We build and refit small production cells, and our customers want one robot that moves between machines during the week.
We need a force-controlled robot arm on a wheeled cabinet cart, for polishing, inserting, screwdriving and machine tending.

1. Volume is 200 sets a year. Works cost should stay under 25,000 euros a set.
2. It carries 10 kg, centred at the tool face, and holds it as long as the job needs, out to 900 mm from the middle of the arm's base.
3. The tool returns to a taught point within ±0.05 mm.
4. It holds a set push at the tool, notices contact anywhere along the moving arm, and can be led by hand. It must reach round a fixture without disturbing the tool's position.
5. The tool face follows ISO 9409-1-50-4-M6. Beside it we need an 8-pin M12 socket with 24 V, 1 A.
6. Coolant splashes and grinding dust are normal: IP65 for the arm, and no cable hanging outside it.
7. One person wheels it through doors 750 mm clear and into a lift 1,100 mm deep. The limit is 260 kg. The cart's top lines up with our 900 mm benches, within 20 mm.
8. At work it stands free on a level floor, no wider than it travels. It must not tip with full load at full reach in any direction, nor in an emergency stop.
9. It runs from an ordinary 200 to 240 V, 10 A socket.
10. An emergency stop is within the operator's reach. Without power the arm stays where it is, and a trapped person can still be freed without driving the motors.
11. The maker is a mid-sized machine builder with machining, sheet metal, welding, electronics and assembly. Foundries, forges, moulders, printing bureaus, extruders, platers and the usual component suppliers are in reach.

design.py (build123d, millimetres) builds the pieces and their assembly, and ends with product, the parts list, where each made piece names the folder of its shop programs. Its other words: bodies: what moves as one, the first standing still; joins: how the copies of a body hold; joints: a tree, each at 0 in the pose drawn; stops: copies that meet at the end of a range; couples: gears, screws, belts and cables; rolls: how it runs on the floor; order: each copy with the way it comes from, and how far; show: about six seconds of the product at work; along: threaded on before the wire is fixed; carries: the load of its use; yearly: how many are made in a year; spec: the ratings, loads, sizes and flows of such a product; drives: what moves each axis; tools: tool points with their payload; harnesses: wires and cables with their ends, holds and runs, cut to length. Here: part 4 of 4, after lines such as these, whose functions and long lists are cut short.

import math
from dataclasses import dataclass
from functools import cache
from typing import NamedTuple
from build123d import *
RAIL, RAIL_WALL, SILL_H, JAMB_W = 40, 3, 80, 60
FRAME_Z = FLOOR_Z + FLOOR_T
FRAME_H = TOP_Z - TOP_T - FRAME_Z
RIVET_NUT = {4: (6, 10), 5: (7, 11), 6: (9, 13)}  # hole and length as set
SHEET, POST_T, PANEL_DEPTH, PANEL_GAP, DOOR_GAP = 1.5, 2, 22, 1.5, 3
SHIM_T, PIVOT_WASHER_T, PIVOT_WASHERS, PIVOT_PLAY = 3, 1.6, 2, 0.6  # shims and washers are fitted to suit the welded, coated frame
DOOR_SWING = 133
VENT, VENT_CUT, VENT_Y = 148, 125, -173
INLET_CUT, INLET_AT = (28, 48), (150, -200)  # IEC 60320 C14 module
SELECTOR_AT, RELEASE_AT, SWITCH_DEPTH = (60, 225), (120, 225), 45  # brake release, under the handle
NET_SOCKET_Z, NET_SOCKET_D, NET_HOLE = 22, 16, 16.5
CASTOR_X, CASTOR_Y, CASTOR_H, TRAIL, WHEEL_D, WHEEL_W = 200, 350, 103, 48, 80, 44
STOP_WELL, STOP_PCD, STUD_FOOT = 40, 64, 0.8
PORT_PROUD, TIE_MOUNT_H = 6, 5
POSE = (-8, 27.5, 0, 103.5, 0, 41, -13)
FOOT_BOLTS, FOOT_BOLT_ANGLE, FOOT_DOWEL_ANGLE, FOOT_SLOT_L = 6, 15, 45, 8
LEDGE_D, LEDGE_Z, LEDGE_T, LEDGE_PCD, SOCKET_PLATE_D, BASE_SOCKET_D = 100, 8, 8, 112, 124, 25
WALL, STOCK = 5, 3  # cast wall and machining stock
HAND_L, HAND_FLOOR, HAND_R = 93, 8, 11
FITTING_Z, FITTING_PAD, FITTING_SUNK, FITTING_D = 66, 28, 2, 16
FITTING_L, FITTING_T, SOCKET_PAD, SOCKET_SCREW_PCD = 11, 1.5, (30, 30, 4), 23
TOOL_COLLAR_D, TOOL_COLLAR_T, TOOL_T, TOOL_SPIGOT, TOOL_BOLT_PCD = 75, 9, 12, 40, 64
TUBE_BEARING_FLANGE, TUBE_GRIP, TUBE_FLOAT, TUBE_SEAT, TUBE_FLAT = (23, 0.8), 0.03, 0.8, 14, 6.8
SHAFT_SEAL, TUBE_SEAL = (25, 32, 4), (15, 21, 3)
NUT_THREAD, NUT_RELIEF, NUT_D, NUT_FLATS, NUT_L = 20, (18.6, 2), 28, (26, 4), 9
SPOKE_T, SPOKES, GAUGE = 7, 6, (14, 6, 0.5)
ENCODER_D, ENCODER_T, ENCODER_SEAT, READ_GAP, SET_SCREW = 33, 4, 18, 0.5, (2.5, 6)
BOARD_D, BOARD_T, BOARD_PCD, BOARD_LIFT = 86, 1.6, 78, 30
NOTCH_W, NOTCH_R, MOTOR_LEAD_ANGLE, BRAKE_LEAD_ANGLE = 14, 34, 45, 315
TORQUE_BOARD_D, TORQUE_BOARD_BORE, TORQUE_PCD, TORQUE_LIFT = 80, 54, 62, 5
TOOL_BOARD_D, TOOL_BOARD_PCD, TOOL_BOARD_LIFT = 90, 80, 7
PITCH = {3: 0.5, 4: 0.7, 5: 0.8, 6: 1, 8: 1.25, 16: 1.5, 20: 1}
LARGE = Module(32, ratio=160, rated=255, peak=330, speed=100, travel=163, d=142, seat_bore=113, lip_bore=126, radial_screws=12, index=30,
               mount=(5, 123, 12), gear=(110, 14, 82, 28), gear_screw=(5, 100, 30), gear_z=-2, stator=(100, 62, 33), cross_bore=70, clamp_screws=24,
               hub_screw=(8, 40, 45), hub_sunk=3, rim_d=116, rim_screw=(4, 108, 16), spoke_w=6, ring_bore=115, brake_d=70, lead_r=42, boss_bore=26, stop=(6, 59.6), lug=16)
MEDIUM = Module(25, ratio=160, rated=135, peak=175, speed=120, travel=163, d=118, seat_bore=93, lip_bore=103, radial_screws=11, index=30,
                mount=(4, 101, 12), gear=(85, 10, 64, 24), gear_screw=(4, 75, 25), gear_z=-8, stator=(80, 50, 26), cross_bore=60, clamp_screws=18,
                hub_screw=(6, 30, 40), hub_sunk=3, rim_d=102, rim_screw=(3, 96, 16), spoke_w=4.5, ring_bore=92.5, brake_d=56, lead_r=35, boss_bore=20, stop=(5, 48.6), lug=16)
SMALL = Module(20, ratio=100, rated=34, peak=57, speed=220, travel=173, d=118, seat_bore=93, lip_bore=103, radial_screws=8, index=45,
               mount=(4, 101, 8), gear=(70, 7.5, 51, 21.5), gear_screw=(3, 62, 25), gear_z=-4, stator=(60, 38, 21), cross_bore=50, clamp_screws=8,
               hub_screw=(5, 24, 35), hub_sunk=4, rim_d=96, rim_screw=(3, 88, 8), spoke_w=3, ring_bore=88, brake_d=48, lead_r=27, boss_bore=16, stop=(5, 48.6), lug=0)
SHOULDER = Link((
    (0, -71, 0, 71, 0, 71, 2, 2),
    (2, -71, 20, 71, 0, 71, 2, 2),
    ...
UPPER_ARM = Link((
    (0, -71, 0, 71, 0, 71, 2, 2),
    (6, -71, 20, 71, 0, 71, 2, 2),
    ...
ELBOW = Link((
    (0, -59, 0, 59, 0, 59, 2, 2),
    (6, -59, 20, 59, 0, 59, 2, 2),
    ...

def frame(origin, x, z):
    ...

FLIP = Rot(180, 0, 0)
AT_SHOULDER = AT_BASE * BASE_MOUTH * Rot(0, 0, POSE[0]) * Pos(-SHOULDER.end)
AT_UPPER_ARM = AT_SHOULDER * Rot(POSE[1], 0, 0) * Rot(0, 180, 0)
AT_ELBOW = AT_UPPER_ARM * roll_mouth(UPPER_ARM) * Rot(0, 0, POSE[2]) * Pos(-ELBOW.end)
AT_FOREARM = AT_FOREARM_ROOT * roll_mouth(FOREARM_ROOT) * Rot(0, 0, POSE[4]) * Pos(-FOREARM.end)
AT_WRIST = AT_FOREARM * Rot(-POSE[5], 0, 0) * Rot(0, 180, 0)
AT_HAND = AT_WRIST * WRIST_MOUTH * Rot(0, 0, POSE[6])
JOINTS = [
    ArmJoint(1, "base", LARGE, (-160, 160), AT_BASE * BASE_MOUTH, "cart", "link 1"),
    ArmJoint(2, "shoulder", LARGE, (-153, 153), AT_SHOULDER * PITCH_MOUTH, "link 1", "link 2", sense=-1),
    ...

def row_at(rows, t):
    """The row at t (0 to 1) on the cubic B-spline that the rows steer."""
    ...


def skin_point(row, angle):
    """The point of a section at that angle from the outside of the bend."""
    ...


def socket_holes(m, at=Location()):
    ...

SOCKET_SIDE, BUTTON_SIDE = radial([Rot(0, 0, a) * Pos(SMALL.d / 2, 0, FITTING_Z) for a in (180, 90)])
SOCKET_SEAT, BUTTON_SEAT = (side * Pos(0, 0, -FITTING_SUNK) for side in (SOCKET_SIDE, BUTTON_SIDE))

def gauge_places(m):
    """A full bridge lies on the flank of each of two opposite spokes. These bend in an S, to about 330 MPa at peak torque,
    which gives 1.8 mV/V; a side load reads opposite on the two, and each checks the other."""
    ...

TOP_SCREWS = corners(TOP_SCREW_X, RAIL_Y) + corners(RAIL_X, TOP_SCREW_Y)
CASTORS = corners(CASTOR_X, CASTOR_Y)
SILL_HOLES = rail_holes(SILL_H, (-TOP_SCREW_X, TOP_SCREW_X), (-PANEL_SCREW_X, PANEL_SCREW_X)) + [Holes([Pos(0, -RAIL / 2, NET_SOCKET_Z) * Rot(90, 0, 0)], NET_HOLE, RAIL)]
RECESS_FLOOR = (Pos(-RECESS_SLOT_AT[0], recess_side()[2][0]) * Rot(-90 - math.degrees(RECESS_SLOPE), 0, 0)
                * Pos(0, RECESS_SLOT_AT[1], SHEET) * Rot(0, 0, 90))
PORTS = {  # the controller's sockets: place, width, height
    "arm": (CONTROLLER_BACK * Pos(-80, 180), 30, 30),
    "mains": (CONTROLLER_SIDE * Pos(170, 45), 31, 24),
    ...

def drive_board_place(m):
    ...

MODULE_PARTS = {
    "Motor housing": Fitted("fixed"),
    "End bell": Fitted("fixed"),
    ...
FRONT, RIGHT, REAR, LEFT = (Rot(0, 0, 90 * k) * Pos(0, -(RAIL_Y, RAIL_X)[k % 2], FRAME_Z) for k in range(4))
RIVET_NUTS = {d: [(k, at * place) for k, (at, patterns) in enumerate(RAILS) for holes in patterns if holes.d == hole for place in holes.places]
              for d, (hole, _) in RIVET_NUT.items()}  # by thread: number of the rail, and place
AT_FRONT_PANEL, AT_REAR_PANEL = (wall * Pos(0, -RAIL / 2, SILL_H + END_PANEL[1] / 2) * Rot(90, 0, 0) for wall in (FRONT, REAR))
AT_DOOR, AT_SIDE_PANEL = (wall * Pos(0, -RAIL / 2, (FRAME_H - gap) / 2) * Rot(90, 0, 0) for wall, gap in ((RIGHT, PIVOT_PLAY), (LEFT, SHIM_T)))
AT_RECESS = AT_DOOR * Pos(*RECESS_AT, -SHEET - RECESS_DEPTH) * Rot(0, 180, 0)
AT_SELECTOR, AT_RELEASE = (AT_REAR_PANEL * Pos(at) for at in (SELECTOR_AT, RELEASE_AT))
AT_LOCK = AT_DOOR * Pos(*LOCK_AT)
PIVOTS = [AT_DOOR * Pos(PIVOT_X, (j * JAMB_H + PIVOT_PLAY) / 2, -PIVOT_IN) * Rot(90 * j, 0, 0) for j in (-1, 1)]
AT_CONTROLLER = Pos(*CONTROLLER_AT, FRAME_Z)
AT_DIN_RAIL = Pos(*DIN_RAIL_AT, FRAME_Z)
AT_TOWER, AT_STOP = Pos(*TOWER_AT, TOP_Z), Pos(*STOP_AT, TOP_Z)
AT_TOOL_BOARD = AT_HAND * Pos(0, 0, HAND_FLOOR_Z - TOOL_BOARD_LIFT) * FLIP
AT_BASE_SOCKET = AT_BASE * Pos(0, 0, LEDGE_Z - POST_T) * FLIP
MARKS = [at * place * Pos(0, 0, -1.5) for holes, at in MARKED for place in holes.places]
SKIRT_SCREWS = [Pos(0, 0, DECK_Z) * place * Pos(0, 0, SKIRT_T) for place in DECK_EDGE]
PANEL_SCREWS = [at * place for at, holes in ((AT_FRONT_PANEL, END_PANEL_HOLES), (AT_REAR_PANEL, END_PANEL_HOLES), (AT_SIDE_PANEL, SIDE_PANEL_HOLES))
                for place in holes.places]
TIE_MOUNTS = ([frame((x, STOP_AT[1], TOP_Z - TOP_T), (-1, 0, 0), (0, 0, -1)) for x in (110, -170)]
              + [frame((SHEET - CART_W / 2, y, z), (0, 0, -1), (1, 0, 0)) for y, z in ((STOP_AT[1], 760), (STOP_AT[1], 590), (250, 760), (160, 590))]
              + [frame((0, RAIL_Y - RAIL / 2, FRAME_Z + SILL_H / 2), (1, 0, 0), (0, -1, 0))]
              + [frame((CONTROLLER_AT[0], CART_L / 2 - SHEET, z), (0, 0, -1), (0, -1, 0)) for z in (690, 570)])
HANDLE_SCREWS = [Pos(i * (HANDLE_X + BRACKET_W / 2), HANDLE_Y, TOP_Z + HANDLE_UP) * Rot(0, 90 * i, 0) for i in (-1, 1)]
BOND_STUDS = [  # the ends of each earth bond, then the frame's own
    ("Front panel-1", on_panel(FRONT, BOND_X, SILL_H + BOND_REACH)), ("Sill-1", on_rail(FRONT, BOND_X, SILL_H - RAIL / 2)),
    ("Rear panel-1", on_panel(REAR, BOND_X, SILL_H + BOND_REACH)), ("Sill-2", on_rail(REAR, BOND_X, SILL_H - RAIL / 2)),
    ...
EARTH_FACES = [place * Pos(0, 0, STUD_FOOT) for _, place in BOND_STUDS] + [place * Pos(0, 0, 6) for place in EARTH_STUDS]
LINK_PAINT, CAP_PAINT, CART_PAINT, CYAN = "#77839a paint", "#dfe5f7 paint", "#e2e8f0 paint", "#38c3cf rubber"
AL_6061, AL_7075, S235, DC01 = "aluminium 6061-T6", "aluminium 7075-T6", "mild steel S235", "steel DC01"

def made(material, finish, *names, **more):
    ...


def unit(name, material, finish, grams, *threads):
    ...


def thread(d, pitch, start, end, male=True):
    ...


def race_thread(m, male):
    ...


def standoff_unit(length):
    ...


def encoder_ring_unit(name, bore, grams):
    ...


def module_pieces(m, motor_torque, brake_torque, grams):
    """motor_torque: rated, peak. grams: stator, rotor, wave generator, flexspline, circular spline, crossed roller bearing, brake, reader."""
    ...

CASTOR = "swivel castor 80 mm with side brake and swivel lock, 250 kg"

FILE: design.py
TOWER = "signal tower 28 mm, red, amber, green, 24 V 3 W"
STOP_BUTTON = "emergency stop button 22 mm, two normally closed contacts"
SELECTOR = "rotary selector switch 22 mm, eight detents, binary coded, 24 V"
RELEASE_BUTTON = "recessed push button 22 mm, spring return, one normally open contact, 24 V"
LOCK = "quarter-turn cam lock 19 mm"
TUBE_BEARING_UNIT = "sealed flanged ball bearing F6702-2RS, 15 x 21 x 4, flange 23"
# Socket screws in the arm are of class 12.9. They, the seal and race nuts, the gauge plugs and the door's pivots are set with sealing threadlocker.
# Clamp screws are drawn crosswise to 2.5 kN each, and the race nuts on the bench to 25, 17 and 8 kN (270, 165 and 70 Nm).
SCREWS = {"Ballast screw": "ISO4762 M8x35", "Castor screw": "ISO4762 M8x45", "Skirt screw": "ISO7380 M4x10", "Plinth screw": "ISO4762 M6x65",
          "Floor screw": "ISO4762 M6x25", "Panel screw": "ISO7380 M4x16", "Controller screw": "ISO4762 M6x12", "Rail screw": "ISO7380 M5x10",
          "Top screw": "ISO10642 M6x30", "Tower screw": "ISO4762 M5x20", "Bracket screw": "ISO10642 M6x25", "Handle screw": "ISO7380 M8x40",
          "Base screw": "ISO4762 M8x25", "Socket plate screw": "ISO7380 M4x10", "Tool flange screw": "ISO4762 M4x12",
          "Tool board screw": "ISO4762 M3x5", "Gauge plug": "ISO4026 M6x5", "Tool socket screw": "ISO7380 M3x8", "Tool flange dowel": "ISO2338 4x12",
          "Motor ring screw": "ISO4026 M2.5x6", "Output ring screw": "ISO4026 M2.5x6", "Index pin": "ISO2338 4x8",
          "Hub dowel": "ISO2338 2.5x10", "Rim dowel": "ISO2338 2.5x10",
          "Bell screw": "ISO4762 M3x10", "Brake screw": "ISO4762 M3x25", "Clamp screw": "ISO10642 M3x12", "Drive board screw": "ISO4762 M3x5",
          "Torque board screw": "ISO4762 M3x5", "Base dowel": "ISO2338 6x16", "Pivot washer": "NYLON M6",
          "Earth nut": "ISO4032 M5", "Front bearing outer": "BEARING 6805", "Front bearing inner": "BEARING 6805",
          "Rear bearing outer": "BEARING 6804", "Rear bearing inner": "BEARING 6804"}
BLACK_SCREWS = ("Skirt screw", "Base screw", "Bracket screw", "Handle screw", "Tool socket screw")
PIECES = {
    **made("aluminium A356", LINK_PAINT, "Base", "Shoulder link", "Upper arm link", "Elbow link", "Forearm root", "Forearm link", "Wrist housing"),
    **made(AL_6061, LINK_PAINT, "Flange housing"),
    **made(AL_7075, "#4d5560 anodised aluminium", "Tool flange"),
    **made("PA12", CAP_PAINT, "Shoulder cap", "Elbow cap", "Wrist cap", "Wrist cover"),
    **made("foam", "#c9cfdc rubber", "Shoulder gasket", "Elbow gasket", "Wrist gasket", "Cover gasket"),  # closed-cell, squeezed by a third
    **made("silicone", CYAN, "Large ring", "Small ring"),
    **made("FR4", "green", "Drive board", "Torque board", "Tool board"),
    **made(DC01, "zinc steel", "Socket plate"),
    **made(AL_6061, "white paint", "Top plate"),  # a light top and a heavy chassis keep the cart's centre of mass low
    **made(S235, CART_PAINT, "Chassis plate"),
    **made(S235, "black paint", "Stop plate"),
    **made(AL_6061, CART_PAINT, "Floor plate"),
    **made(AL_6061, "aluminium", "Castor block", "Plinth pad"),
    **made(AL_6061, "black paint", "Handle", "Handle bracket"),
    **made(S235, "#565d6b paint", "Plinth bar", "Ballast bar"),
    **made(S235, CART_PAINT, "Door rail", "Side rail", "End rail", "Sill", "Jamb", "Door stop"),
    **made(DC01, CART_PAINT, "Corner post", "End skirt", "Side strip", "Front panel", "Rear panel", "Side panel", "Door", "Pendant recess", "Cable pocket"),
    **module_pieces(LARGE, (2.3, 3.9), 2.5, (880, 385, 230, 150, 430, 380, 340, 100)),
    **module_pieces(MEDIUM, (1.22, 2.0), 1.4, (420, 155, 130, 80, 180, 330, 210, 55)),
    **module_pieces(SMALL, (0.49, 0.82), 0.7, (190, 40, 75, 50, 105, 290, 145, 33)),
    **made(AL_7075, "aluminium", "Shoulder output ring", threads=[race_thread(LARGE, male=False)]),
    **made("stainless steel 303", "stainless steel", "Seal nut", threads=[thread(NUT_THREAD, PITCH[NUT_THREAD], 0, NUT_L - TUBE_SEAL[2], male=False)]),
    **{name: {"bought": size, **({"finish": "blackened steel"} if name in BLACK_SCREWS else {})} for name, size in SCREWS.items()},
    "Radial screw": unit("countersunk hexalobular screw M4 x 12, head 7.5", "steel", "blackened steel", 1.3, thread(4, 0.7, -1.75, -12)),
    "Pivot screw": unit("shoulder screw 6 x 8, M5", "steel", "blackened steel", 6, thread(5, 0.8, 0, -9.75)),
    "Earth stud": unit("earth stud M5 with collar", "brass", "brass", 7, thread(5, 0.8, 0, -8), thread(5, 0.8, 6, 15)),
    **{f"Rivet nut M{d}": {**unit(f"knurled blind rivet nut M{d}, flush head", "steel", "zinc steel", grams, thread(d, PITCH[d], -RAIL_WALL - 1.5, -length, male=False)), "set": True}
       for (d, (_, length)), grams in zip(RIVET_NUT.items(), (1.4, 1.9, 3.9))},
    "Bond stud": unit("weld stud ISO 13918 PT M5 x 10", "steel", "copper", 2, thread(5, 0.8, STUD_FOOT, 10)),
    "Stop stud": unit("weld stud ISO 13918 PT M5 x 25", "steel", "copper", 4, thread(5, 0.8, STUD_FOOT, 25)),
    "Flange nut": unit("serrated flange nut DIN 6923 M5", "steel", "zinc steel", 2, thread(5, 0.8, 0, 5, male=False)),
    "Toothed washer": unit("toothed lock washer DIN 6797 A 5.3", "steel", "zinc steel", 0.3),
    "Panel shim": unit("laminated peel shim 4.3 x 12 x 5, peeled to suit", "aluminium", "aluminium", 0.8),
    "Tie mount": unit("self-adhesive cable tie mount 20 x 20", "PA6", "white plastic", 1),
    "Drive standoff": standoff_unit(BOARD_LIFT),
    "Torque standoff": standoff_unit(TORQUE_LIFT),
    "Tool standoff": standoff_unit(TOOL_BOARD_LIFT),
    "Cap screw": unit("socket screw M3 x 10 with a sealing ring under its head", "steel", "blackened steel", 0.9, thread(3, 0.5, 0, -10)),
    "Elbow cap screw": unit("socket screw M3 x 16 with a sealing ring under its head", "steel", "blackened steel", 1.2, thread(3, 0.5, 0, -16)),
    "Strain gauge": unit("foil strain gauge 14 x 6, full bridge of 1 kilohm for double bending, with leads", "polyimide", "#c8862b plastic", 0.1),
    "Heat pad": unit("self-adhesive thermal gap pad 40 x 14 x 3.5, 6 W/mK", "silicone", "light grey rubber", 5),
    "Retaining ring": {**unit("flat-wire snap ring for a 37 mm bore", "spring steel", "blackened steel", 1), "flexible": True},
    "Tube bearing outer": unit(TUBE_BEARING_UNIT, "steel", "steel", 2),
    "Tube bearing inner": unit(TUBE_BEARING_UNIT, "steel", "steel", 1.5),
    "Tube seal": unit("shaft seal 15 x 21 x 3", "rubber FKM", "black rubber", 1),
    "Preload spring": unit("wave spring washer 31.6 x 26.5, 2.5 free, 100 N at 0.8", "spring steel", "blackened steel", 0.6),
    "Shaft seal": unit("shaft seal 25 x 32 x 4", "rubber FKM", "black rubber", 2),
    "Motor encoder ring": encoder_ring_unit("magnetic encoder ring, 17 bit", ENCODER_SEAT, 17),
    "Output encoder ring": encoder_ring_unit("absolute magnetic encoder ring, read on its rim, 20 bit", TUBE_SEAT, 20),
    "Lead bush": unit("cable bush 8 x 7 x 5", "silicone", "black rubber", 0.2),
    "Rear guard": unit("split cable grommet 12 x 4.4", "rubber EPDM", "black rubber", 1),
    "Front guard": unit("split cable bush 12 x 4.4 x 10", "rubber EPDM", "black rubber", 1),
    "Base socket": unit("M23 hybrid panel socket, 8 pins, 48 V 28 A", "brass", "nickel", 70, thread(BASE_SOCKET_D, 1.5, 0, -14)),
    "Base socket nut": unit("lock nut M25 x 1.5", "brass", "nickel", 10, thread(BASE_SOCKET_D, 1.5, -POST_T, -POST_T - 4, male=False)),
    "Tool socket": unit("M12 socket with square sealing flange, 8 pins, with leads, 24 V 1 A", "brass", "nickel", 22),
    "Guide button": unit("piezo button 16 mm with status light ring, 3.3 V", "aluminium", "dark grey plastic", 9, thread(FITTING_D, 1.5, 0, -FITTING_L)),
    "Castor plate": unit(CASTOR, "steel", "zinc steel", 360),
    "Castor fork": unit(CASTOR, "steel", "zinc steel", 480),
    "Castor wheel": unit(CASTOR, "PA6", "black plastic", 260),
    "Filter fan": unit("filter fan 148 x 148, 24 V 5 W", "ABS", "#d3d9e2 plastic", 420),
    "Outlet filter": unit("outlet filter 148 x 148", "ABS", "#d3d9e2 plastic", 150),
    "Mains inlet": unit("IEC C14 inlet with isolating switch, 10 A fuse and filter, 250 V", "PA6 V0", "black plastic", 90),
    "Network socket": unit("Ethernet feed-through, M12 with cap to RJ45", "PA6", "black plastic", 30, thread(NET_SOCKET_D, 1.5, 4 - RAIL, -RAIL - 6)),
    "Network nut": unit("lock nut M16 x 1.5", "PA6", "black plastic", 1, thread(NET_SOCKET_D, 1.5, -RAIL, -RAIL - 3.5, male=False)),
    "Sill plug": unit("blanking plug 16.5 mm", "LDPE", "black plastic", 2),
    "Recess plug": unit("blanking plug 5 mm", "LDPE", "light grey plastic", 0.2),
    "Top plug": unit("blanking plug 14 mm", "LDPE", "light grey plastic", 2),
    "Cable entry cap": unit("cable entry cap 60 mm", "ABS", "light grey plastic", 25),
    "Blanking plate": unit("snap-in blanking plate 100 x 34", "ABS", "white plastic", 15),
    "Oval grommet": unit("blind grommet 44 x 18", "rubber EPDM", "white rubber", 4),
    "Round grommet": unit("blind grommet 22 mm", "rubber EPDM", "white rubber", 2),
    "Lock body": unit(LOCK, "zinc", "#c6cdd8 paint", 55),
    "Lock cam": unit(LOCK, "zinc", "dark grey paint", 45),
    "Controller": unit("robot controller, 200 to 240 V, with 48 V 1500 W supply, electronic fuse of 15 A (30 A for 3 s), safety relays, braking resistor "
                       "and a battery for stop ramp and brake release; 24 V outputs fused at 1 A", "steel", "dark grey paint", 12000),
    "Terminal rail": unit("top-hat rail 35 x 7.5 x 120", "steel", "zinc steel", 42),
    "Breaker": unit("circuit breaker, two poles, C10, 230 V", "PA6 V0", "light grey plastic", 220),
    "Tower stem": unit(TOWER, "PC", "#c9ccd6 plastic", 190),
    "Tower lens": unit(TOWER, "PC", "#2fe57a plastic", 15),
    "Tower top": unit(TOWER, "PC", "#e4e8f6 plastic", 30),
    "Stop switch": unit(STOP_BUTTON, "PA6", "#c9c05a plastic", 45, thread(22, 1, 0, -12)),
    "Stop knob": unit(STOP_BUTTON, "PA6", "#a3161a plastic", 12),
    "Axis selector": unit(SELECTOR, "PA6", "black plastic", 35, thread(22, 1, 0, -12)),
    "Selector knob": unit(SELECTOR, "PA6", "black plastic", 6),
    "Release switch": unit(RELEASE_BUTTON, "PA6", "black plastic", 25, thread(22, 1, 0, -12)),
    "Release knob": unit(RELEASE_BUTTON, "PA6", "#e0b400 plastic", 3),
    **{name: unit("ring nut M22 x 1", "PA6", "black plastic", 2, thread(22, 1, 0, -6, male=False)) for name in ("Stop nut", "Switch nut")},
}


# ---------------------------------------------------------------- bodies, joints and joins

def spot(place):
    return [round(v, 3) for v in place.position]


def way(place, sign=1):
    return [round(sign * v, 6) for v in place.z_axis.direction]


def numbered(name, count, first=1):
    return [f"{name}-{k}" for k in range(first, first + count)]


def ones(*names):
    return [f"{name}-1" for name in names]


def of(joint, *names):
    """The copies of these module pieces that are in that joint."""
    found = []
    for name in names:
        part, m = MODULE_PARTS[name], joint.module
        before = sum(len(part.places(j.module)) for j in JOINTS[:joint.number - 1] if j.module is m or not part.sized)
        if (joint.name, name) == ("shoulder", "Output ring"):
            found += ones("Shoulder output ring")
        else:
            found += numbered(f"{name} {m.size}" if part.sized else name, len(part.places(m)), before + 1)
    return found


def ring_of(joint):
    return f"Large ring-{joint.number}" if joint.module is LARGE else f"Small ring-{joint.number - 2}"


bodies = {
    "cart": ones("Chassis plate"),
    "link 1": ones("Shoulder link", "Shoulder gasket", "Shoulder cap") + numbered("Cap screw", 2) + numbered("Gauge plug", 2, 2),
    "link 2": ones("Upper arm link") + numbered("Gauge plug", 2, 4),
    "link 3": ones("Elbow link") + numbered("Gauge plug", 2, 6),
    "link 4": ones("Forearm root", "Elbow gasket", "Elbow cap") + numbered("Elbow cap screw", 2) + numbered("Gauge plug", 2, 8),
    "link 5": ones("Forearm link", "Wrist gasket", "Wrist cap") + numbered("Cap screw", 2, 3) + ["Gauge plug-10"],
    "link 6": ones("Wrist housing", "Cover gasket", "Wrist cover") + numbered("Cap screw", 2, 5),
    "link 7": ones("Flange housing", "Tool flange", "Tool flange dowel", "Tool board", "Tool socket", "Guide button") + numbered("Tool socket screw", 2)
    + numbered("Tool flange screw", 6) + numbered("Tool standoff", 3) + numbered("Tool board screw", 3),
    "door": ones("Door", "Pendant recess", "Cable pocket", "Blanking plate", "Recess plug", "Oval grommet", "Round grommet", "Lock body")
    + ["Recess plug-2", "Bond stud-7", "Toothed washer-7", "Earth nut-7"],
    "lock": ones("Lock cam"),
    "stop knob": ones("Stop knob"),
    "selector knob": ones("Selector knob"),
    "release knob": ones("Release knob"),
}
joints, couples, drives, joins = [], [], [], []
MODULE_JOINS = [("Stator", "Motor housing", "glue"), ("Rotor", "Rotor shaft", "glue"), ("Strain gauge", "Torque sensor", "glue"),
                ("Heat pad", "Drive board", "glue"), ("Front bearing inner", "Rotor shaft", "press"), ("Rear bearing inner", "Rotor shaft", "press"),
                ("Front bearing outer", "Motor housing", "press"), ("Tube bearing outer", "Encoder reader", "press"),
                ("Cross bearing outer", "Output ring", "press"), ("Shaft seal", "Motor housing", "press"), ("Tube seal", "Seal nut", "press"),
                ("Stop pin", "Motor housing", "press"), ("Index pin", "Output ring", "press"), ("Retaining ring", "Motor housing", "snap"),
                ("Rear guard", "Drive board", "snap"), ("Front guard", "Torque sensor", "press"), ("Lead bush", "End bell", "press"),
                ("Drive dowel", "Motor housing", "press"), ("Cable tube", "Flexspline", "press"), ("Hub dowel", "Cable tube", "press"),
                ("Rim dowel", "Output ring", "press")]
CASTINGS = {"cart": "Base-1", **{name: members[0] for name, members in bodies.items() if name.startswith("link")}}

# Pins and a flat clock each drive in its link, and each link on its output's encoder ring. Axes 1 to 5 are mastered with the arm upright,
# by a gauge across the two plugged holes at each seam; axes 6 and 7 are run gently to their stops.
# Toward each end of a range the controller lowers the speed limit, and a safety stop follows if that is passed:
# the brakes alone then halt the axis short of its hard stop.
for j in JOINTS:
    rotor_name, angle = f"{j.name} rotor", POSE[j.number - 1]
    bodies[rotor_name] = []
    bodies[j.drives].append(ring_of(j))
    for name, part in MODULE_PARTS.items():
        bodies[{"fixed": j.housed_in, "output": j.drives, "rotor": rotor_name}[part.on]] += of(j, name)
    joints += [{"name": j.name, "type": "hinge", "on": min(j.housed_in, j.drives), "moves": max(j.housed_in, j.drives), "at": spot(j.fixed),
                "axis": way(j.fixed, j.sense if j.housed_in < j.drives else -j.sense), "range": [limit - angle for limit in j.limits]},
               {"name": rotor_name, "type": "hinge", "on": j.housed_in, "moves": rotor_name, "at": spot(j.fixed), "axis": way(j.fixed, j.sense)}]
    couples.append({"follows": rotor_name, "drive": j.name, "ratio": -j.module.ratio, "between": of(j, "Wave generator", "Flexspline"), "unit": True})
    drives.append({"joint": j.name, "by": of(j, "Stator", "Rotor"), "rated": j.module.rated, "peak": j.module.peak, "speed": j.module.speed, "brake": True})
    joins += [[copy, *of(j, host), how] for name, host, how in MODULE_JOINS for copy in of(j, name)]
    joins.append([*of(j, "Seam seal"), CASTINGS[j.housed_in], "press"])
    joins.append([ring_of(j), CASTINGS[j.drives], "press"])  # the band lies snug, and the walls of its groove keep it

# At work each castor's pedal locks its wheel, and its plunger locks the fork along the cart, which then stands on its full track.
for k, castor in enumerate(CASTORS, 1):
    bodies |= {f"fork {k}": [f"Castor fork-{k}"], f"wheel {k}": [f"Castor wheel-{k}"]}
    joints += [{"name": f"swivel {k}", "type": "hinge", "on": "cart", "moves": f"fork {k}", "at": spot(castor * Pos(0, 0, CASTOR_H - 13)), "axis": [0, 0, 1]},
               {"name": f"wheel {k}", "type": "hinge", "on": f"fork {k}", "moves": f"wheel {k}", "at": spot(castor * Pos(0, -TRAIL, WHEEL_D / 2)), "axis": [1, 0, 0]}]

joints += [
    {"name": "door", "type": "hinge", "on": "cart", "moves": "door", "at": spot(PIVOTS[0]), "axis": [0, 0, 1], "range": [0, DOOR_SWING], "after": {"lock": 90}},
    {"name": "lock", "type": "hinge", "on": "door", "moves": "lock", "at": spot(AT_LOCK), "axis": [1, 0, 0], "range": [0, 90], "holds_by": ones("Lock cam", "Lock body")},
    {"name": "stop", "type": "slide", "on": "cart", "moves": "stop knob", "at": spot(AT_STOP), "axis": [0, 0, -1], "range": [0, 4], "holds_by": ones("Stop knob", "Stop switch")},
    {"name": "selector", "type": "hinge", "on": "cart", "moves": "selector knob", "at": spot(AT_SELECTOR), "axis": way(AT_SELECTOR, -1), "range": [0, 315],
     "holds_by": ones("Selector knob", "Axis selector")},
    {"name": "release", "type": "slide", "on": "cart", "moves": "release knob", "at": spot(AT_RELEASE), "axis": way(AT_RELEASE, -1), "range": [0, 3]},
]

# The frame is MAG welded in a fixture; the recesses are stitched behind the door by TIG; studs are welded by capacitor discharge.
FRAME_WELDS = {"Door rail": ((1, 2), (1, 2)), "Side rail": ((3, 4), (3, 4)), "Sill": ((4, 1), (2, 3)), "End rail": ((4, 1), (2, 3))}
joins += [[f"{rail}-{k}", f"Corner post-{post}", "weld"] for rail, ends in FRAME_WELDS.items() for k, posts in enumerate(ends, 1) for post in posts]
joins += [[f"Jamb-{k}", rail, "weld"] for k in (1, 2, 3, 4) for rail in numbered("Door rail" if k < 3 else "Side rail", 2)]
joins += [[*ones(a, b), how] for a, b, how in (
    ("Door stop", "Jamb", "weld"), ("Pendant recess", "Door", "weld"), ("Cable pocket", "Door", "weld"), ("Filter fan", "Front panel", "snap"),
    ("Outlet filter", "Rear panel", "snap"), ("Mains inlet", "Rear panel", "snap"), ("Breaker", "Terminal rail", "snap"),
    ("Blanking plate", "Pendant recess", "snap"), ("Oval grommet", "Pendant recess", "snap"), ("Round grommet", "Cable pocket", "snap"),
    ("Recess plug", "Pendant recess", "snap"), ("Lock body", "Door", "snap"), ("Cable entry cap", "Top plate", "snap"), ("Top plug", "Top plate", "snap"))]
joins += [[mount, host, "glue"] for mount, host in zip(numbered("Tie mount", len(TIE_MOUNTS)), ["Top plate-1"] * 2 + ["Side panel-1"] * 4 + ["Sill-2"] + ["Rear panel-1"] * 2)]
joins += [[host, f"Bond stud-{k}", "weld"] for k, (host, _) in enumerate(BOND_STUDS, 1)] + [[stud, "Stop plate-1", "weld"] for stud in numbered("Stop stud", 2)]
RAIL_COPIES = [copy for name in ("Door rail", "Side rail", "End rail", "Sill") for copy in numbered(name, 2)]
joins += [[f"Rivet nut M{d}-{k}", RAIL_COPIES[rail], "stake"] for d, nuts in RIVET_NUTS.items() for k, (rail, _) in enumerate(nuts, 1)]
joins += [["Sill plug-1", "Sill-2", "snap"], ["Recess plug-2", "Pendant recess-1", "snap"], ["Top plug-2", "Top plate-1", "snap"]]
joins += [["Shoulder cap-1", "Shoulder link-1", "snap"], ["Elbow cap-1", "Forearm root-1", "snap"], ["Wrist cap-1", "Forearm link-1", "snap"]]
joins += [[*ones("Tool flange dowel", "Flange housing"), "press"], *[[pin, "Top plate-1", "press"] for pin in numbered("Base dowel", 2)]]

# ---------------------------------------------------------------- order of assembly

ABOVE, BELOW = [0, 0, 1], [0, 0, -1]


def put(names, direction=None, travel=60):
    return {"put": names, **({"from": direction, "travel": travel} if direction else {})}


def screw_in(names, places, travel=20):
    return [put([name], way(place), travel) for name, place in zip(names, places)]


def from_inside(name, place, inward):
    """It is lowered through the open top, carried to its wall and put in along its axis."""
    return {"put": [name], "path": [way(place, 20), way(inward, -45), [0, 0, FRAME_H + 50]]}


def group(name, *steps):
    return {"group": name, "steps": list(steps)}


def bond_stud(k):
    return put([f"Bond stud-{k}"], way(BOND_STUDS[k - 1][1]))


def panel_steps(panel, first, at):
    return [group(panel.lower(), put(ones(panel)), bond_stud(first)), put([f"@{panel.lower()}"], way(at)), put(numbered("Panel shim", 2, first), way(at))]


def drive_steps(j):
    """A joint's drive, its output bearing and its calibrated sensor are built on the bench, and go into the link in turn.
    Gives the steps on the bench, and those in the link."""
    def front(*names):
        return put(of(j, *names), way(j.fixed), 150)

    def rear(*names):
        return put(of(j, *names), way(j.fixed, -1), 100)

    def sideways(name, on, travel=20):
        return screw_in(of(j, name), [on * place for place in MODULE_PARTS[name].places(j.module)], travel)

    def add_group(part, side):
        return put([f"@{j.name} {part}"], way(j.fixed, side), 130)

    gauges = [{"put": [name], "path": [way(j.output * place, 2), way(j.fixed, 30)]} for name, place in zip(of(j, "Strain gauge"), gauge_places(j.module))]
    return [
        group(f"{j.name} shaft", put(of(j, "Rotor shaft")), front("Rotor"), rear("Rear bearing inner", "Rear bearing outer")),
        group(f"{j.name} bell", put(of(j, "End bell")), front("Preload spring"), rear("Lead bush")),
        group(f"{j.name} reader", put(of(j, "Encoder reader")), front("Tube bearing inner", "Tube bearing outer")),
        group(f"{j.name} cup", put(of(j, "Cable tube")), front("Hub dowel"), front("Flexspline")),
        group(f"{j.name} scale", put(of(j, "Output encoder ring")), *sideways("Output ring screw", j.output)),
        group(f"{j.name} drive", put(of(j, "Motor housing")), front("Stop pin", "Drive dowel"), rear("Front bearing inner", "Front bearing outer"),
              *map(rear, ("Retaining ring", "Flange O-ring", "Stator")), add_group("shaft", -1), add_group("bell", -1), rear("Bell screw"),
              rear("Brake", "Brake disc"), rear("Motor encoder ring"), *sideways("Motor ring screw", j.fixed), add_group("reader", -1), rear("Brake screw"),
              *map(front, ("Shaft seal", "Wave generator", "Seal nut", "Tube seal", "Circular spline")), add_group("cup", 1),
              front("Bearing carrier"), front("Gear screw"), add_group("scale", -1),
              *map(rear, ("Drive standoff", "Heat pad", "Drive board", "Drive board screw", "Rear guard"))),
        group(f"{j.name} output", put(of(j, "Output ring")), rear("Cross bearing inner", "Cross bearing outer"), rear("Race nut"), front("Rim dowel", "Pilot O-ring"),
              *sideways("Index pin", j.output)),
        group(f"{j.name} sensor", put(of(j, "Torque sensor")), *gauges, *map(front, ("Torque standoff", "Torque board", "Torque board screw"))),
    ], [
        add_group("drive", 1), front("Mount screw"), front("Seam seal"), add_group("output", 1), *map(front, ("Hub seal", "Clamp ring", "Clamp screw")),
        add_group("sensor", 1), *map(front, ("Hub screw", "Rim screw", "Front guard")),
    ]


def seam_steps(j, link, sign=1):
    """The next link slides on over the index pin, its radial screws go in, and the ring is stretched over them."""
    return [put([link], way(j.fixed, sign), 100), *screw_in(of(j, "Radial screw"), socket_holes(j.module, j.output).places, 100),
            {"put": [ring_of(j)], "in_place": "opened"}]  # the band is endless, and is stretched over the link


def cap_steps(gasket, cap, screws, direction):
    return [put(names, direction) for names in (ones(gasket), ones(cap), screws)]


J1, J2, J3, J4, J5, J6, J7 = JOINTS
order = [
    put(ones("Chassis plate")), put(["End skirt-1"], [0, -1, 0], 200), put(["End skirt-2"], [0, 1, 0], 200),
    put(numbered("Ballast bar", 2), BELOW), put(numbered("Ballast screw", 4), ABOVE), put(numbered("Castor block", 4), BELOW),
    *[put([f"Castor {part}-{k}" for part in ("plate", "fork", "wheel")], BELOW) for k in (1, 2, 3, 4)], put(numbered("Castor screw", 16), BELOW),
    put(["Side strip-1"], [1, 0, 0]), put(["Side strip-2"], [-1, 0, 0]),
    *screw_in(numbered("Skirt screw", 12), SKIRT_SCREWS), put(numbered("Plinth bar", 2) + numbered("Plinth pad", 2), ABOVE),
    group("frame", put(["Sill-1"]), put(["Corner post-1", "Corner post-4"], ABOVE, 100), put(ones("Door rail", "Side rail"), [0, 1, 0]),
          put(["Corner post-2", "Corner post-3"], [0, 1, 0]), put(["Sill-2"], [0, 1, 0]), put(numbered("Jamb", 4), ABOVE, 700),
          put(["Door rail-2", "Side rail-2", "End rail-1", "End rail-2"], ABOVE), put(ones("Door stop"), [0, 1, 0]),
          *map(bond_stud, (2, 4, 6, 8, 9, 10)),
          *[put([f"Rivet nut M{d}-{k}"], way(place), 20) for d, nuts in RIVET_NUTS.items() for k, (_, place) in enumerate(nuts, 1)]),
    group("cabinet", put(["@frame"]), put(ones("Floor plate"), BELOW), put(numbered("Floor screw", len(TOP_SCREWS)), BELOW)),
    put(["@cabinet"], ABOVE), put(numbered("Plinth screw", 8), ABOVE, 80),
    *panel_steps("Front panel", 1, AT_FRONT_PANEL), *panel_steps("Rear panel", 3, AT_REAR_PANEL), *panel_steps("Side panel", 5, AT_SIDE_PANEL),
    put(ones("Network socket"), [0, -1, 0]), from_inside("Network nut-1", AT_FRONT_PANEL * FLIP, AT_FRONT_PANEL), put(ones("Sill plug"), [0, 1, 0]),
    *[from_inside(f"Panel screw-{k + 1}", place, (AT_FRONT_PANEL, AT_REAR_PANEL, AT_SIDE_PANEL)[k // 4]) for k, place in enumerate(PANEL_SCREWS)],
    group("door leaf", put(ones("Door")), put(ones("Pendant recess", "Cable pocket"), [-1, 0, 0]), bond_stud(7),
          put(ones("Blanking plate", "Round grommet") + numbered("Recess plug", 2), [0, -1, 0], 20),
          put(ones("Oval grommet"), way(AT_RECESS * RECESS_FLOOR), 20), put(ones("Lock body"), [1, 0, 0])),
    *[put(numbered("Pivot washer", 2, 2 * k + 1), [1, 0, 0]) for k in range(PIVOT_WASHERS)], put(["@door leaf"], [1, 0, 0], 120),
    *[from_inside(f"Pivot screw-{k}", place, AT_DOOR) for k, place in enumerate(PIVOTS, 1)], from_inside("Lock cam-1", AT_LOCK * FLIP, AT_DOOR),
    put(ones("Controller", "Terminal rail") + numbered("Earth stud", 3), ABOVE, 700), put(numbered("Controller screw", 4) + numbered("Rail screw", 2), ABOVE, 700),
    put(ones("Breaker"), ABOVE, 700), *[from_inside(f"Tie mount-{k}", place, place * FLIP) for k, place in enumerate(TIE_MOUNTS[2:], 3)],
    put(ones("Axis selector", "Selector knob"), [0, 1, 0]), put(ones("Release switch", "Release knob"), [0, 1, 0]),
    *[from_inside(nut, AT_REAR_PANEL * FLIP, AT_REAR_PANEL) for nut in numbered("Switch nut", 2)],
    put(ones("Filter fan"), [0, -1, 0], 80), put(ones("Outlet filter", "Mains inlet"), [0, 1, 0]),
    *[put(numbered(name, 3, len(BOND_STUDS) + 1), ABOVE, 700) for name in ("Toothed washer", "Earth nut")],
    *[from_inside(f"{name}-{k}", place, place * FLIP) for k, (_, place) in enumerate(BOND_STUDS, 1) for name in ("Toothed washer", "Earth nut")],
    group("stop button", put(ones("Stop plate")), put(numbered("Stop stud", 2), BELOW), put(ones("Stop switch", "Stop knob"), ABOVE, 80), put(ones("Stop nut"), BELOW)),
    # The top's earth nut is run on here, and refitted over its ring terminal through the open door
    group("top", put(ones("Top plate")), *[put([copy], BELOW) for copy in ("Earth stud-4", "Toothed washer-14", "Earth nut-14")],
          put(["@stop button"], ABOVE, 80), put(numbered("Flange nut", 2) + numbered("Tie mount", 2), BELOW)),
    put(["@top"], ABOVE, 80), put(numbered("Top screw", len(TOP_SCREWS)) + numbered("Base dowel", 2) + numbered("Top plug", 2) + ones("Cable entry cap"), ABOVE),
    put(ones("Tower stem", "Tower lens", "Tower top"), ABOVE), put(numbered("Tower screw", 4), ABOVE),
    put(numbered("Handle bracket", 2), ABOVE), put(numbered("Bracket screw", 4) + ones("Handle"), ABOVE), *screw_in(numbered("Handle screw", 2), HANDLE_SCREWS, 50),
    group("foot", put(ones("Base")), put(ones("Socket plate"), BELOW), put(numbered("Socket plate screw", 3) + ones("Base socket"), BELOW),
          put(ones("Base socket nut"), ABOVE, 150)),
    put(["@foot"], ABOVE), put(numbered("Base screw", FOOT_BOLTS), ABOVE, 80),
    *[step for j in JOINTS for step in drive_steps(j)[0]],
    *drive_steps(J1)[1], *seam_steps(J1, "Shoulder link-1"),
    *drive_steps(J2)[1], *seam_steps(J2, "Upper arm link-1"),
    *drive_steps(J3)[1], *seam_steps(J3, "Elbow link-1"),
    group("elbow unit", put(ones("Forearm root")), *drive_steps(J4)[1]), *seam_steps(J4, "@elbow unit", -1),
    *drive_steps(J5)[1], *seam_steps(J5, "Forearm link-1"),
    *drive_steps(J6)[1], *seam_steps(J6, "Wrist housing-1"),
    *drive_steps(J7)[1],
    group("hand", put(ones("Flange housing")), put(ones("Tool flange dowel"), way(AT_HAND)), put(ones("Tool flange"), way(AT_HAND)),
          *[put(names, way(AT_HAND, -1), 100) for names in (numbered("Tool flange screw", 6), numbered("Tool standoff", 3), ones("Tool board"), numbered("Tool board screw", 3))],
          *screw_in(ones("Tool socket", "Guide button"), [AT_HAND * SOCKET_SIDE, AT_HAND * BUTTON_SIDE]),
          put(numbered("Tool socket screw", 2), way(AT_HAND * SOCKET_SIDE))),
    *seam_steps(J7, "@hand"),
    *screw_in(numbered("Gauge plug", len(MARKS)), MARKS),
    *cap_steps("Shoulder gasket", "Shoulder cap", numbered("Cap screw", 2), way(J2.fixed, -1)),
    *cap_steps("Elbow gasket", "Elbow cap", numbered("Elbow cap screw", 2), way(J4.fixed, -1)),
    *cap_steps("Wrist gasket", "Wrist cap", numbered("Cap screw", 2, 3), way(J6.fixed, -1)),
    *cap_steps("Cover gasket", "Wrist cover", numbered("Cap screw", 2, 5), way(J7.fixed, -1)),
]

# ---------------------------------------------------------------- wiring
#
# 230 V, 4 A, peaks of 7 A: inlet (switch, fuse, filter), breaker, controller; earth to the floor plate, from there to controller and frame,
# and from the frame to each panel, the door and the top, which carries the arm's base.
# 48 V, 15 A, peaks of 30 A: controller, base socket, then the bus through the seven drive boards (J1, J2) to the tool board. Shoulder and
# elbow lifting the payload together at full speed take 22 A; the controller plans all moves within the peak.
# 24 V, 0.4 A: controller to fan, signal tower, both torque-off channels and the rescue line. 24 V, 0.8 A: tool board to tool socket.
# 12 V, 0.1 A and 3.3 V, 0.15 A: made on each drive board for its gate drivers, and for its logic, encoders and torque board.
# Each motor is on its drive board's bridge (J3), its thermistor on J9, its brake on J4, its encoders on J5, its torque board on J6.
# The data link (J7, J8) is CAN FD at 4 Mbit/s on a twisted pair: one command to all and eight replies take 0.75 ms.
# Each brake has a fuse of 0.5 A on its drive board.
# The stop button's two contacts open the controller's safety relays. The motors brake on a ramp that keeps the cart on its wheels
# (stop category 1); then the relays cut both torque-off channels and the 48 V. Either channel alone closes the brakes.
# If the mains fail, the controller's battery carries it through the same ramp.
# To free a person, the rescuer stands at the handle, facing the arm, turns the selector from off to an axis and holds the release button.
# The battery then feeds the bus and the rescue line. The bridges stay dead, and the controller has that axis's chip pulse its brake open
# for 30 ms, four times a second: the loaded shoulder gives half a degree a pulse.

POWER_NETS = ["GND", "+48V"]
DATA_NETS = ["CAN_H", "CAN_L", "STO_A", "RESCUE", "STO_B"]
MOTOR_NETS = ["U", "V", "W"]
THERMISTOR_NETS = ["WINDING", "GND"]
BRAKE_NETS = ["BRAKE_FEED", "BRAKE"]
ENCODER_NETS = ["+3V3", "GND", "SCK", "MISO", "CS_MOTOR", "CS_OUTPUT"]
TORQUE_NETS = ["SCL", "+3V3", "GND", "SDA"]
GAUGE_NETS = [["+3V3", f"PLUS_{side}", f"MINUS_{side}", "GND"] for side in "AB"]
TOOL_NETS = ["+24V", "GND", "OUT_1", "OUT_2", "IN_1", "IN_2", "IN_3", "IN_4"]
BUTTON_NETS = ["BUTTON", "GND", "GREEN", "RED"]
RELEASE_PINS = {"AXIS_FEED": "selector.1", "AXIS_1": "selector.2", "AXIS_2": "selector.3", "AXIS_4": "selector.4", "BATTERY": "button.1", "WAKE": "button.2"}
COLOURS = ["red", "black", "yellow", "white", "orange", "blue", "green", "grey"]
BUS_COLOURS = ["black", "red", *COLOURS[2:]]
BUS_AMPS, MOTOR_AMPS = 15, {LARGE: 12, MEDIUM: 8, SMALL: 3.5}
LEAD_LENGTHS = {LARGE: (50, 80, 55, 50), MEDIUM: (50, 80, 60, 55), SMALL: (55, 80, 60, 55)}  # motor, thermistor, brake, encoders
TWIST_SLACK = 10
PAIR_PITCH, PAIR_FORK, PAIR_LEADS = 11, 35, (26, 34)


def heading(place):
    return [round(v, 6) for v in place.x_axis.direction]


def spots(on, *points):
    return [spot(on * Pos(point)) for point in points]


def end_on(copy, by, place, **more):
    return {"on": copy, "by": by, "at": spot(place), "out": way(place), "row": heading(place), **more}


def socket_of(j, ref, board="Drive board", **more):
    return {"board": of(j, board)[0], "ref": ref, **more}


def port(name, by):
    return end_on("Controller-1", by, AT_CONTROLLER * PORTS[name][0] * Pos(0, 0, PORT_PROUD))


def switch_back(copy, place):
    return end_on(copy, "ferrule", place * Pos(0, 0, -SWITCH_DEPTH) * FLIP, pitch=4.5)


def tie(number, cable_d):
    mount = TIE_MOUNTS[number - 1]
    return {"tie": f"Tie mount-{number}", "at": spot(mount * Pos(0, 0, TIE_MOUNT_H + cable_d / 2 + 0.2)), "along": heading(mount)}


def wires(nets, start, end, size, amps):
    return [[net, f"{start}.{k}", f"{end}.{k}", f"{size} {colour}", amps] for k, (net, colour) in enumerate(zip(nets, COLOURS), 1)]

def bus_wires(start, end, others=()):
    """start, end: the pins of power and of data. All is torsion grade: single wires, and a twisted pair for CAN."""
    lines = list(zip(POWER_NETS + DATA_NETS, start, end, BUS_COLOURS))
    power, pair, signals = lines[:2], lines[2:4], lines[4:]
    (source, _), (target, _) = (pin.split(".") for pin in pair[0][1:3])
    return {"wires": [*others, *[[net, a, b, f"AWG16 PTFE flex {colour}", BUS_AMPS] for net, a, b, colour in power],
                      *[[net, a, b, f"AWG26 PTFE flex {colour}", 0.05] for net, a, b, colour in signals]],
            "cables": [{"kind": "2x0.05 PTFE twisted pair robot cable", "d": 1.4, "from": source, "to": target,
                        "cores": [[net, a[-1], b[-1], colour, 0.05] for net, a, b, colour in pair]}]}


def bus_pins(name):
    return [f"{plug} {name}.{k + 1}" for plug, nets in (("power", POWER_NETS), ("data", DATA_NETS)) for k in range(len(nets))]


def lead(name, after, start, end, via, nets, size, amps):
    return {"name": name, "after": after, "ends": {"a": start, "b": end}, "runs": [["a", *via, "b"]], "wires": wires(nets, "a", "b", size, amps)}


def cable(name, after, start, end, via, kind, d, nets=(), amps=0, ties=()):
    cores = [[net, str(k), str(k), colour, amps] for k, (net, colour) in enumerate(zip(nets, COLOURS), 1)]
    return {"name": name, "after": after, "ends": {"a": start, "b": end}, "holds": {f"t{k}": tie(k, d) for k in ties}, "runs": [["a", *via, "b"]],
            "cables": [{"kind": kind, "d": d, "from": "a", "to": "b", **({"cores": cores} if cores else {})}]}


def earth_ring(k, out):
    """A ring terminal under earth nut k."""
    stud = f"Bond stud-{k}" if k <= len(BOND_STUDS) else f"Earth stud-{k - len(BOND_STUDS)}"
    return end_on(stud, "ring M5", frame(EARTH_FACES[k - 1].position, way(EARTH_FACES[k - 1]), out))


def earth_bond(name, start, length, end, after="Mains inlet-1"):
    return {"name": f"{name} earth", "after": after, "ends": {"a": start, "b": end}, "runs": [["a", length, "b"]],
            "wires": [["PE", "a.1", "b.1", "1.5 mm2 flex green-yellow"]]}


def on_board(j, *points):
    return spots(j.fixed * drive_board_place(j.module), *points)


def unit_leads(j):
    """Motor, brake and encoder reader come with their wires, which rise through the drive board's two notches."""
    m, after = j.module, of(j, "Drive board screw")[0]
    winding, sensor = (j.fixed * Rot(0, 0, MOTOR_LEAD_ANGLE) * frame((m.lead_r + x, 0, m.core_z - m.core_l - 5), (0, 1, 0), (0, 0, -1)) for x in (0.7, -2.4))
    coil, reader = (j.fixed * Rot(0, 0, BRAKE_LEAD_ANGLE + turn) * frame((m.brake_d / 2, 0, m.brake_z + z), (0, 1, 0), (1, 0, 0)) for turn, z in ((-8, 4), (5, -2)))
    motor_l, sensor_l, brake_l, reader_l = LEAD_LENGTHS[m]
    return [
        lead(f"{j.name} motor", after, end_on(*of(j, "Stator"), "lead", winding, pitch=2), socket_of(j, "J3", fitted_in_place=True),
             [motor_l, *on_board(j, (26.5, -28, -2))], MOTOR_NETS, "AWG16 PTFE" if m is LARGE else "AWG18 PTFE", MOTOR_AMPS[m]),
        lead(f"{j.name} thermistor", after, end_on(*of(j, "Stator"), "lead", sensor, pitch=0.8), socket_of(j, "J9"),
             [sensor_l, *on_board(j, (31, -23.5, 0), (34, -14, 14))], THERMISTOR_NETS, "AWG30 PTFE", 0.01),
        lead(f"{j.name} brake", after, end_on(*of(j, "Brake"), "lead", coil, pitch=1.2), socket_of(j, "J4"),
             [brake_l, *on_board(j, (26, 32, 0), (19, 34, 16))], BRAKE_NETS, "AWG26 PTFE", 0.25),
        lead(f"{j.name} encoders", after, end_on(*of(j, "Encoder reader"), "lead", reader, pitch=0.8), socket_of(j, "J5"),
             [reader_l, *on_board(j, (30, 26, 0), (20, 25.5, 15.5))], ENCODER_NETS, "AWG30 PTFE", 0.05),
    ]


def gauge_leads(j):
    """Each gauge's leads pass up through the torque board, and are soldered on its top."""
    return [lead(f"{j.name} gauge {k}", of(j, "Torque board screw")[0], end_on(gauge, "lead", j.output * place * Pos(0, 0, GAUGE[2]), pitch=0.8),
                 socket_of(j, f"J{k + 1}", "Torque board", out=way(j.fixed, -1)), [22], nets, "AWG32 PTFE", 0.01)
            for k, (gauge, place, nets) in enumerate(zip(of(j, "Strain gauge"), gauge_places(j.module), GAUGE_NETS), 1)]


def through_joint(j):
    """The bus and the torque board's wires pass the cable tube with their plugs on. They lie loose between the two guards,
    where a full twist strains their fine strands by about 0.1%."""
    m, k = j.module, j.number
    guards = {f"rear{k}": ("Rear guard", m.board_z - 1), f"front{k}": ("Front guard", m.hub_z - 0.5)}
    return {
        "ends": {f"power {k}": socket_of(j, "J1"), f"data {k}": socket_of(j, "J7"), f"sense{k}": socket_of(j, "J6"), f"torque{k}": socket_of(j, "J1", "Torque board")},
        "holds": {name: {"by": of(j, guard)[0], "after": of(j, guard)[0], "at": spot(j.fixed * Pos(0, 0, z)), "along": way(j.fixed)} for name, (guard, z) in guards.items()},
        "runs": [[f"power {k}", 46, *on_board(j, (-6, 3, 6), (-7, -6, 10), (-2, -3, 15)), f"rear{k}"], [f"data {k}", 36, *on_board(j, (-5, 10, 16)), f"rear{k}"],
                 [f"sense{k}", 30, *on_board(j, (6, -0.5, 15.5)), f"rear{k}"], [f"rear{k}", round(m.front_z - m.board_z) + TWIST_SLACK, f"front{k}"],
                 [f"front{k}", 37, *spots(j.output, (0, 7, m.front_z + 9)), f"torque{k}"]],
        "wires": wires(TORQUE_NETS, f"sense{k}", f"torque{k}", "AWG30 PTFE flex", 0.02),
    }


def forked(name, board, place, lengths, refs=("J2", "J8")):
    """The end of the bus at a board: it parts at that place into the leads of its two plugs."""
    plugs = [f"power {name}", f"data {name}"]
    return {"ends": {plug: {"board": board, "ref": ref} for plug, ref in zip(plugs, refs)}, "holds": {name: {"at": spot(place), "along": way(place)}},
            "runs": [[name, length, plug] for length, plug in zip(lengths, plugs)], "wires": []}


def parted(place, mate=None):
    """One half of the bus's plug pair, which lies against the elbow link's wall. It is mated outside the link's mouth."""
    plugs = {"power next": ("XT30 2", -PAIR_PITCH / 2), "data next": ("PicoBlade 5", PAIR_PITCH / 2)}
    ends = {plug: end_on("Elbow link-1", by, place * Pos(x, 0), after="@elbow unit", **({"mates": f"{mate}.{plug}"} if mate else {}))
            for plug, (by, x) in plugs.items()}
    return {"ends": ends, "holds": {"next": {"at": spot(place * Pos(0, 0, PAIR_FORK)), "along": way(place, -1)}},
            "runs": [["next", length, plug] for length, plug in zip(PAIR_LEADS, plugs)], "wires": []}


def at_drive(j, name, at, along, lengths):
    return forked(name, of(j, "Drive board")[0], j.fixed * drive_board_place(j.module) * Location(Plane(at, z_dir=along)), lengths)


def at_roll_drive(j, name="next"):
    """The bus comes along the axis, and parts above the board."""
    return at_drive(j, name, (36, 13, 24), (1, 0, 0), (42, 36))


def at_pitch_drive(j, height, slope=0, name="next"):
    """The bus comes from the side, and parts beside the board."""
    return at_drive(j, name, (62, 13, height), (1, 0, slope), (25, 68))


def bus_section(j, via, far, **holds):
    """From a joint's drive board through that joint, and on along the link to the far end's fork."""
    near = through_joint(j)
    return {"name": f"{j.name} bus", "after": of(j, "Drive board screw")[0], "ends": near["ends"] | far["ends"], "holds": near["holds"] | holds | far["holds"],
            "runs": [*near["runs"], {"via": [f"front{j.number}", *via, "next"], "cover": "braid"}, *far["runs"]],
            **bus_wires(bus_pins(j.number), bus_pins("next"), near["wires"] + far["wires"])}


def on_wall(link, copy, t):
    before, here, after = (skin_point(row_at(link.rows, t + step), 0) for step in (-0.01, 0, 0.01))
    along = (after - before).normalized()
    place = PLACED[link] * frame(here + Vector(along.Z, 0, -along.X) * (WALL + 3), (0, 1, 0), (along.X, 0, along.Z))
    return {"by": "glue", "on": copy, "at": spot(place), "along": way(place), "after": copy}


PLACED = {SHOULDER: AT_SHOULDER, UPPER_ARM: AT_UPPER_ARM, ELBOW: AT_ELBOW}
BREAKER_IN, BREAKER_OUT = (AT_DIN_RAIL * frame((0, 42 * j, 25), (1, 0, 0), (0, j, 0)) for j in (1, -1))
AT_PAIR = AT_ELBOW * Pos(68, 38.5, -95) * Rot(-11, 0, 0)
FOOT_END, ELBOW_END, FOREARM_END = at_roll_drive(J1, "b"), at_pitch_drive(J4, 6, name="a"), at_roll_drive(J5, "b")
harnesses = [
    *[harness for j in JOINTS for harness in unit_leads(j) + gauge_leads(j)],
    {"name": "foot bus", "after": "Base socket nut-1", **bus_wires([f"a.{k}" for k in range(1, 8)], bus_pins("b")), "holds": FOOT_END["holds"],
     "ends": {"a": end_on("Base socket-1", "solder", AT_BASE_SOCKET * Pos(0, 0, -14) * FLIP, pitch=2.4), **FOOT_END["ends"]},
     "runs": [["a", 150, *on_board(J1, (0, -30, 30), (-25, -10, 28), (0, 13, 24)), "b"], *FOOT_END["runs"]]},
    bus_section(J1, [95, "wall", 80], at_pitch_drive(J2, 0, -0.5), wall=on_wall(SHOULDER, "Shoulder link-1", 0.71)),
    bus_section(J2, [85, "wall", 290, *on_board(J3, (0, -25, 80), (-20, 10, 50), (5, 13, 26))], at_roll_drive(J3),
                wall=on_wall(UPPER_ARM, "Upper arm link-1", 0.56)),
    # The elbow unit is wired on the bench. The two tails let it stand 200 off the link while they are plugged or parted.
    bus_section(J3, [140, "wall", 215, *spots(AT_ELBOW, (112, -24, -84), (92, -38, -76), (70, -42, -98), (64, -25, -138), (66, -2, -158), (68, 20, -157), (68, 29, -143))],
                parted(AT_PAIR * FLIP), wall=on_wall(ELBOW, "Elbow link-1", 0.66)),
    bus_section(J4, [100, *spots(AT_ELBOW, (80, 15, -10), (74, 40, -35))], parted(AT_PAIR, f"{J3.name} bus")),
    {"name": "forearm root bus", "after": "@elbow unit", **bus_wires(bus_pins("a"), bus_pins("b")),
     "ends": ELBOW_END["ends"] | FOREARM_END["ends"], "holds": ELBOW_END["holds"] | FOREARM_END["holds"],
     "runs": [["a", 50, "b"], *ELBOW_END["runs"], *FOREARM_END["runs"]]},
    bus_section(J5, [105, *spots(AT_FOREARM, (34, 0, -125))], at_pitch_drive(J6, -2, -0.7)),
    bus_section(J6, [100, *spots(AT_WRIST, (76, 4, -6))], at_pitch_drive(J7, 4)),
    # A service loop lets the hand be held 120 clear of the torque board, and turned aside, while it is plugged. It coils up between the two boards.
    bus_section(J7, [195, *spots(AT_TOOL_BOARD, (-8, 13, 14), (9, 29, 12), (31, 10, 11), (23, -21, 10), (-7, -26, 10), (-28, -10, 11))],
                forked("next", "Tool board-1", AT_TOOL_BOARD * frame((-16, 5, 9), (0, 1, 0), (1, 0, 0)), (24, 32), ("J1", "J4"))),
    lead("tool socket", "Tool socket-1", end_on("Tool socket-1", "lead", AT_HAND * SOCKET_SEAT * Pos(0, 0, -FITTING_L) * FLIP * Rot(0, 0, 90), pitch=1.2),
         {"board": "Tool board-1", "ref": "J2"}, [30], TOOL_NETS, "AWG26 PTFE", 0.8),
    lead("guide button", "Guide button-1", end_on("Guide button-1", "lead", AT_HAND * BUTTON_SEAT * Pos(0, 0, -FITTING_L) * FLIP * Rot(0, 0, 90), pitch=1.2),
         {"board": "Tool board-1", "ref": "J3"}, [30], BUTTON_NETS, "AWG28 PTFE", 0.02),

    {"name": "mains", "after": "Mains inlet-1",
     "ends": {"inlet": end_on("Mains inlet-1", "spade 6.3", AT_REAR_PANEL * Pos(*INLET_AT, -45) * FLIP, pitch=9),
              "breaker": end_on("Breaker-1", "ferrule", BREAKER_IN, pitch=18),
              "earth": earth_ring(11, (0, 1, 0))},
     "holds": {"sill": tie(7, 7.2)},
     "runs": [{"via": ["inlet", 240, [-110, 345, 300], "sill", 210, [120, 360, 235], "breaker"], "cover": "sleeve"}, ["sill", 105, "earth"]],
     "wires": [["L", "inlet.1", "breaker.1", "1.5 mm2 600 V brown", 7], ["N", "inlet.3", "breaker.2", "1.5 mm2 600 V blue", 7],
               ["PE", "inlet.2", "earth.1", "1.5 mm2 600 V green-yellow"]]},
    {"name": "controller supply", "after": "Mains inlet-1",
     "ends": {"plug": port("mains", "pluggable 5.08 3"), "breaker": end_on("Breaker-1", "ferrule", BREAKER_OUT, pitch=18),
              "earth": earth_ring(12, (0, -1, 0))},
     "holds": {"fork": {"at": [100, 115, FRAME_Z + 30], "along": [0, 1, 0]}},
     "runs": [{"via": ["plug", 90, "fork"], "cover": "sleeve"}, ["fork", 110, "breaker"], ["fork", 122, "earth"]],
     "wires": [["L1", "breaker.1", "plug.1", "1.5 mm2 600 V brown", 7], ["N1", "breaker.2", "plug.2", "1.5 mm2 600 V blue", 7],
               ["PE", "earth.1", "plug.3", "1.5 mm2 600 V green-yellow"]]},
    *[earth_bond(name, earth_ring(k, BELOW), length, earth_ring(k + 1, ABOVE))
      for name, k, length in (("front panel", 1, 105), ("rear panel", 3, 105), ("side panel", 5, 105), ("door", 7, 185))],
    earth_bond("top", earth_ring(14, (1, 0, 0)), 125, earth_ring(9, (1, 0, 0)), "@top"),
    earth_bond("frame", earth_ring(10, (0, -1, 0)), 95, earth_ring(13, (1, 0, 0))),
    {"name": "arm cable", "after": "@foot", "ends": {"a": end_on("Base socket-1", "M23", AT_BASE_SOCKET * Pos(0, 0, 18)), "b": port("arm", "M23")},
     "runs": [["a", 540, [0, 272, 480], "b"]],
     "cables": [{"kind": "7x0.25 screened hybrid cable with a twisted pair", "d": 10, "from": "a", "to": "b",
                 "cores": [[net, str(k), str(k), *([f"{colour} 2.5 mm2", BUS_AMPS] if net in POWER_NETS else [colour, 0.05])]
                           for k, (net, colour) in enumerate(zip(POWER_NETS + DATA_NETS, BUS_COLOURS), 1)]}]},
    cable("stop cable", "@top", end_on("Stop switch-1", "ferrule", AT_STOP * frame((-11, 0, -40), (0, 0, 1), (-1, 0, 0)), pitch=5), port("stop", "pluggable 3.81 4"),
          [120, "t1", 290, "t2", 195, "t3", 180, "t4", 230], "4x0.5 cable", 5.7, ["STOP_A", "STOP_A_BACK", "STOP_B", "STOP_B_BACK"], 0.05, ties=(1, 2, 3, 4)),
    {"name": "brake release", "after": "Switch nut-2",
     "ends": {"selector": switch_back("Axis selector-1", AT_SELECTOR), "button": switch_back("Release switch-1", AT_RELEASE), "plug": port("release", "pluggable 3.81 6")},
     "holds": {f"t{k}": tie(k, 5.6) for k in (8, 9)},
     "runs": [["selector", 135, "t8"], ["button", 155, "t8"], {"via": ["t8", 122, "t9", 440, "plug"], "cover": "sleeve"}],
     "wires": [[net, pin, f"plug.{k}", f"0.34 mm2 {colour}", 0.02] for k, ((net, pin), colour) in enumerate(zip(RELEASE_PINS.items(), COLOURS), 1)]},
    cable("tower cable", "Tower stem-1", end_on("Tower stem-1", "lead", AT_TOWER * Pos(0, 0, 20) * FLIP, pitch=1.8), port("tower", "Micro-Fit 2x2"),
          [170, "t5", 205, "t6", 255], "4x0.5 cable", 5.7, ["+24V", "LAMP_RED", "LAMP_AMBER", "LAMP_GREEN"], 0.15, ties=(5, 6)),
    cable("fan cable", "Filter fan-1", end_on("Filter fan-1", "lead", AT_FRONT_PANEL * frame((VENT_CUT / 2 - 0.2, VENT_Y, -45), (0, 1, 0), (1, 0, 0)), pitch=1.8),
          port("fan", "Micro-Fit 2x1"), [215, [120, -330, 380]], "2x0.25 cable", 4.2, ["+24V", "0V"], 0.25),
    cable("network cable", "Filter fan-1", end_on("Network socket-1", "RJ45", FRONT * SILL_HOLES[-1].places[0] * Pos(0, 0, -RAIL - 6) * FLIP), port("network", "RJ45"),
          [275, [60, -340, 225], [125, -280, 235]], "Cat6 cable", 6),
]

product = {
    "name": "Seven-axis force-controlled arm on a cabinet cart",
    "yearly": 200,
    "pieces": PIECES,
    "bodies": bodies,
    "joins": joins,
    "joints": joints,
    "couples": couples,
    "drives": drives,
    "stops": [{"joint": "door", "at": 0, "between": ones("Door", "Door stop")}, {"joint": "door", "at": DOOR_SWING, "between": ["Door-1", "Jamb-2"]}],
    "rolls": {"along": [0, 1, 0], "wheels": [[f"wheel {k}", f"Castor wheel-{k}"] for k in (1, 2, 3, 4)]},
    "tools": [{"on": "Tool flange-1", "at": spot(AT_HAND * Pos(0, 0, HAND_L + TOOL_T)), "payload_kg": 10}],
    "carries": [{"on": ["Tool flange-1"], "newtons": 100}],
    "harnesses": harnesses,
    "order": order,
    "show": [
        {"move": {"shoulder": 14, "elbow": 24, "wrist": 38}, "seconds": 1},
        {"move": {"base": 40, "shoulder": -8, "elbow": -6, "wrist": -14, "flange": -80}, "seconds": 1},
        {"move": {"base": 85, "shoulder": 22, "upper arm": 35, "elbow": -28, "forearm": -50, "wrist": 30}, "seconds": 1.5},
        {"move": {"flange": 130}, "seconds": 1.6},
        {"move": {j.name: 0 for j in JOINTS}, "seconds": 1.5},
    ],
    "spec": {
        "grams": 198000,  # the arm's 38 kg, and an estimate of 160 kg for cart and controller
        "volts": 230,
        "watts": 1500,
        "mates": [["Tool flange-1", "PCD 50"]],
    },
}
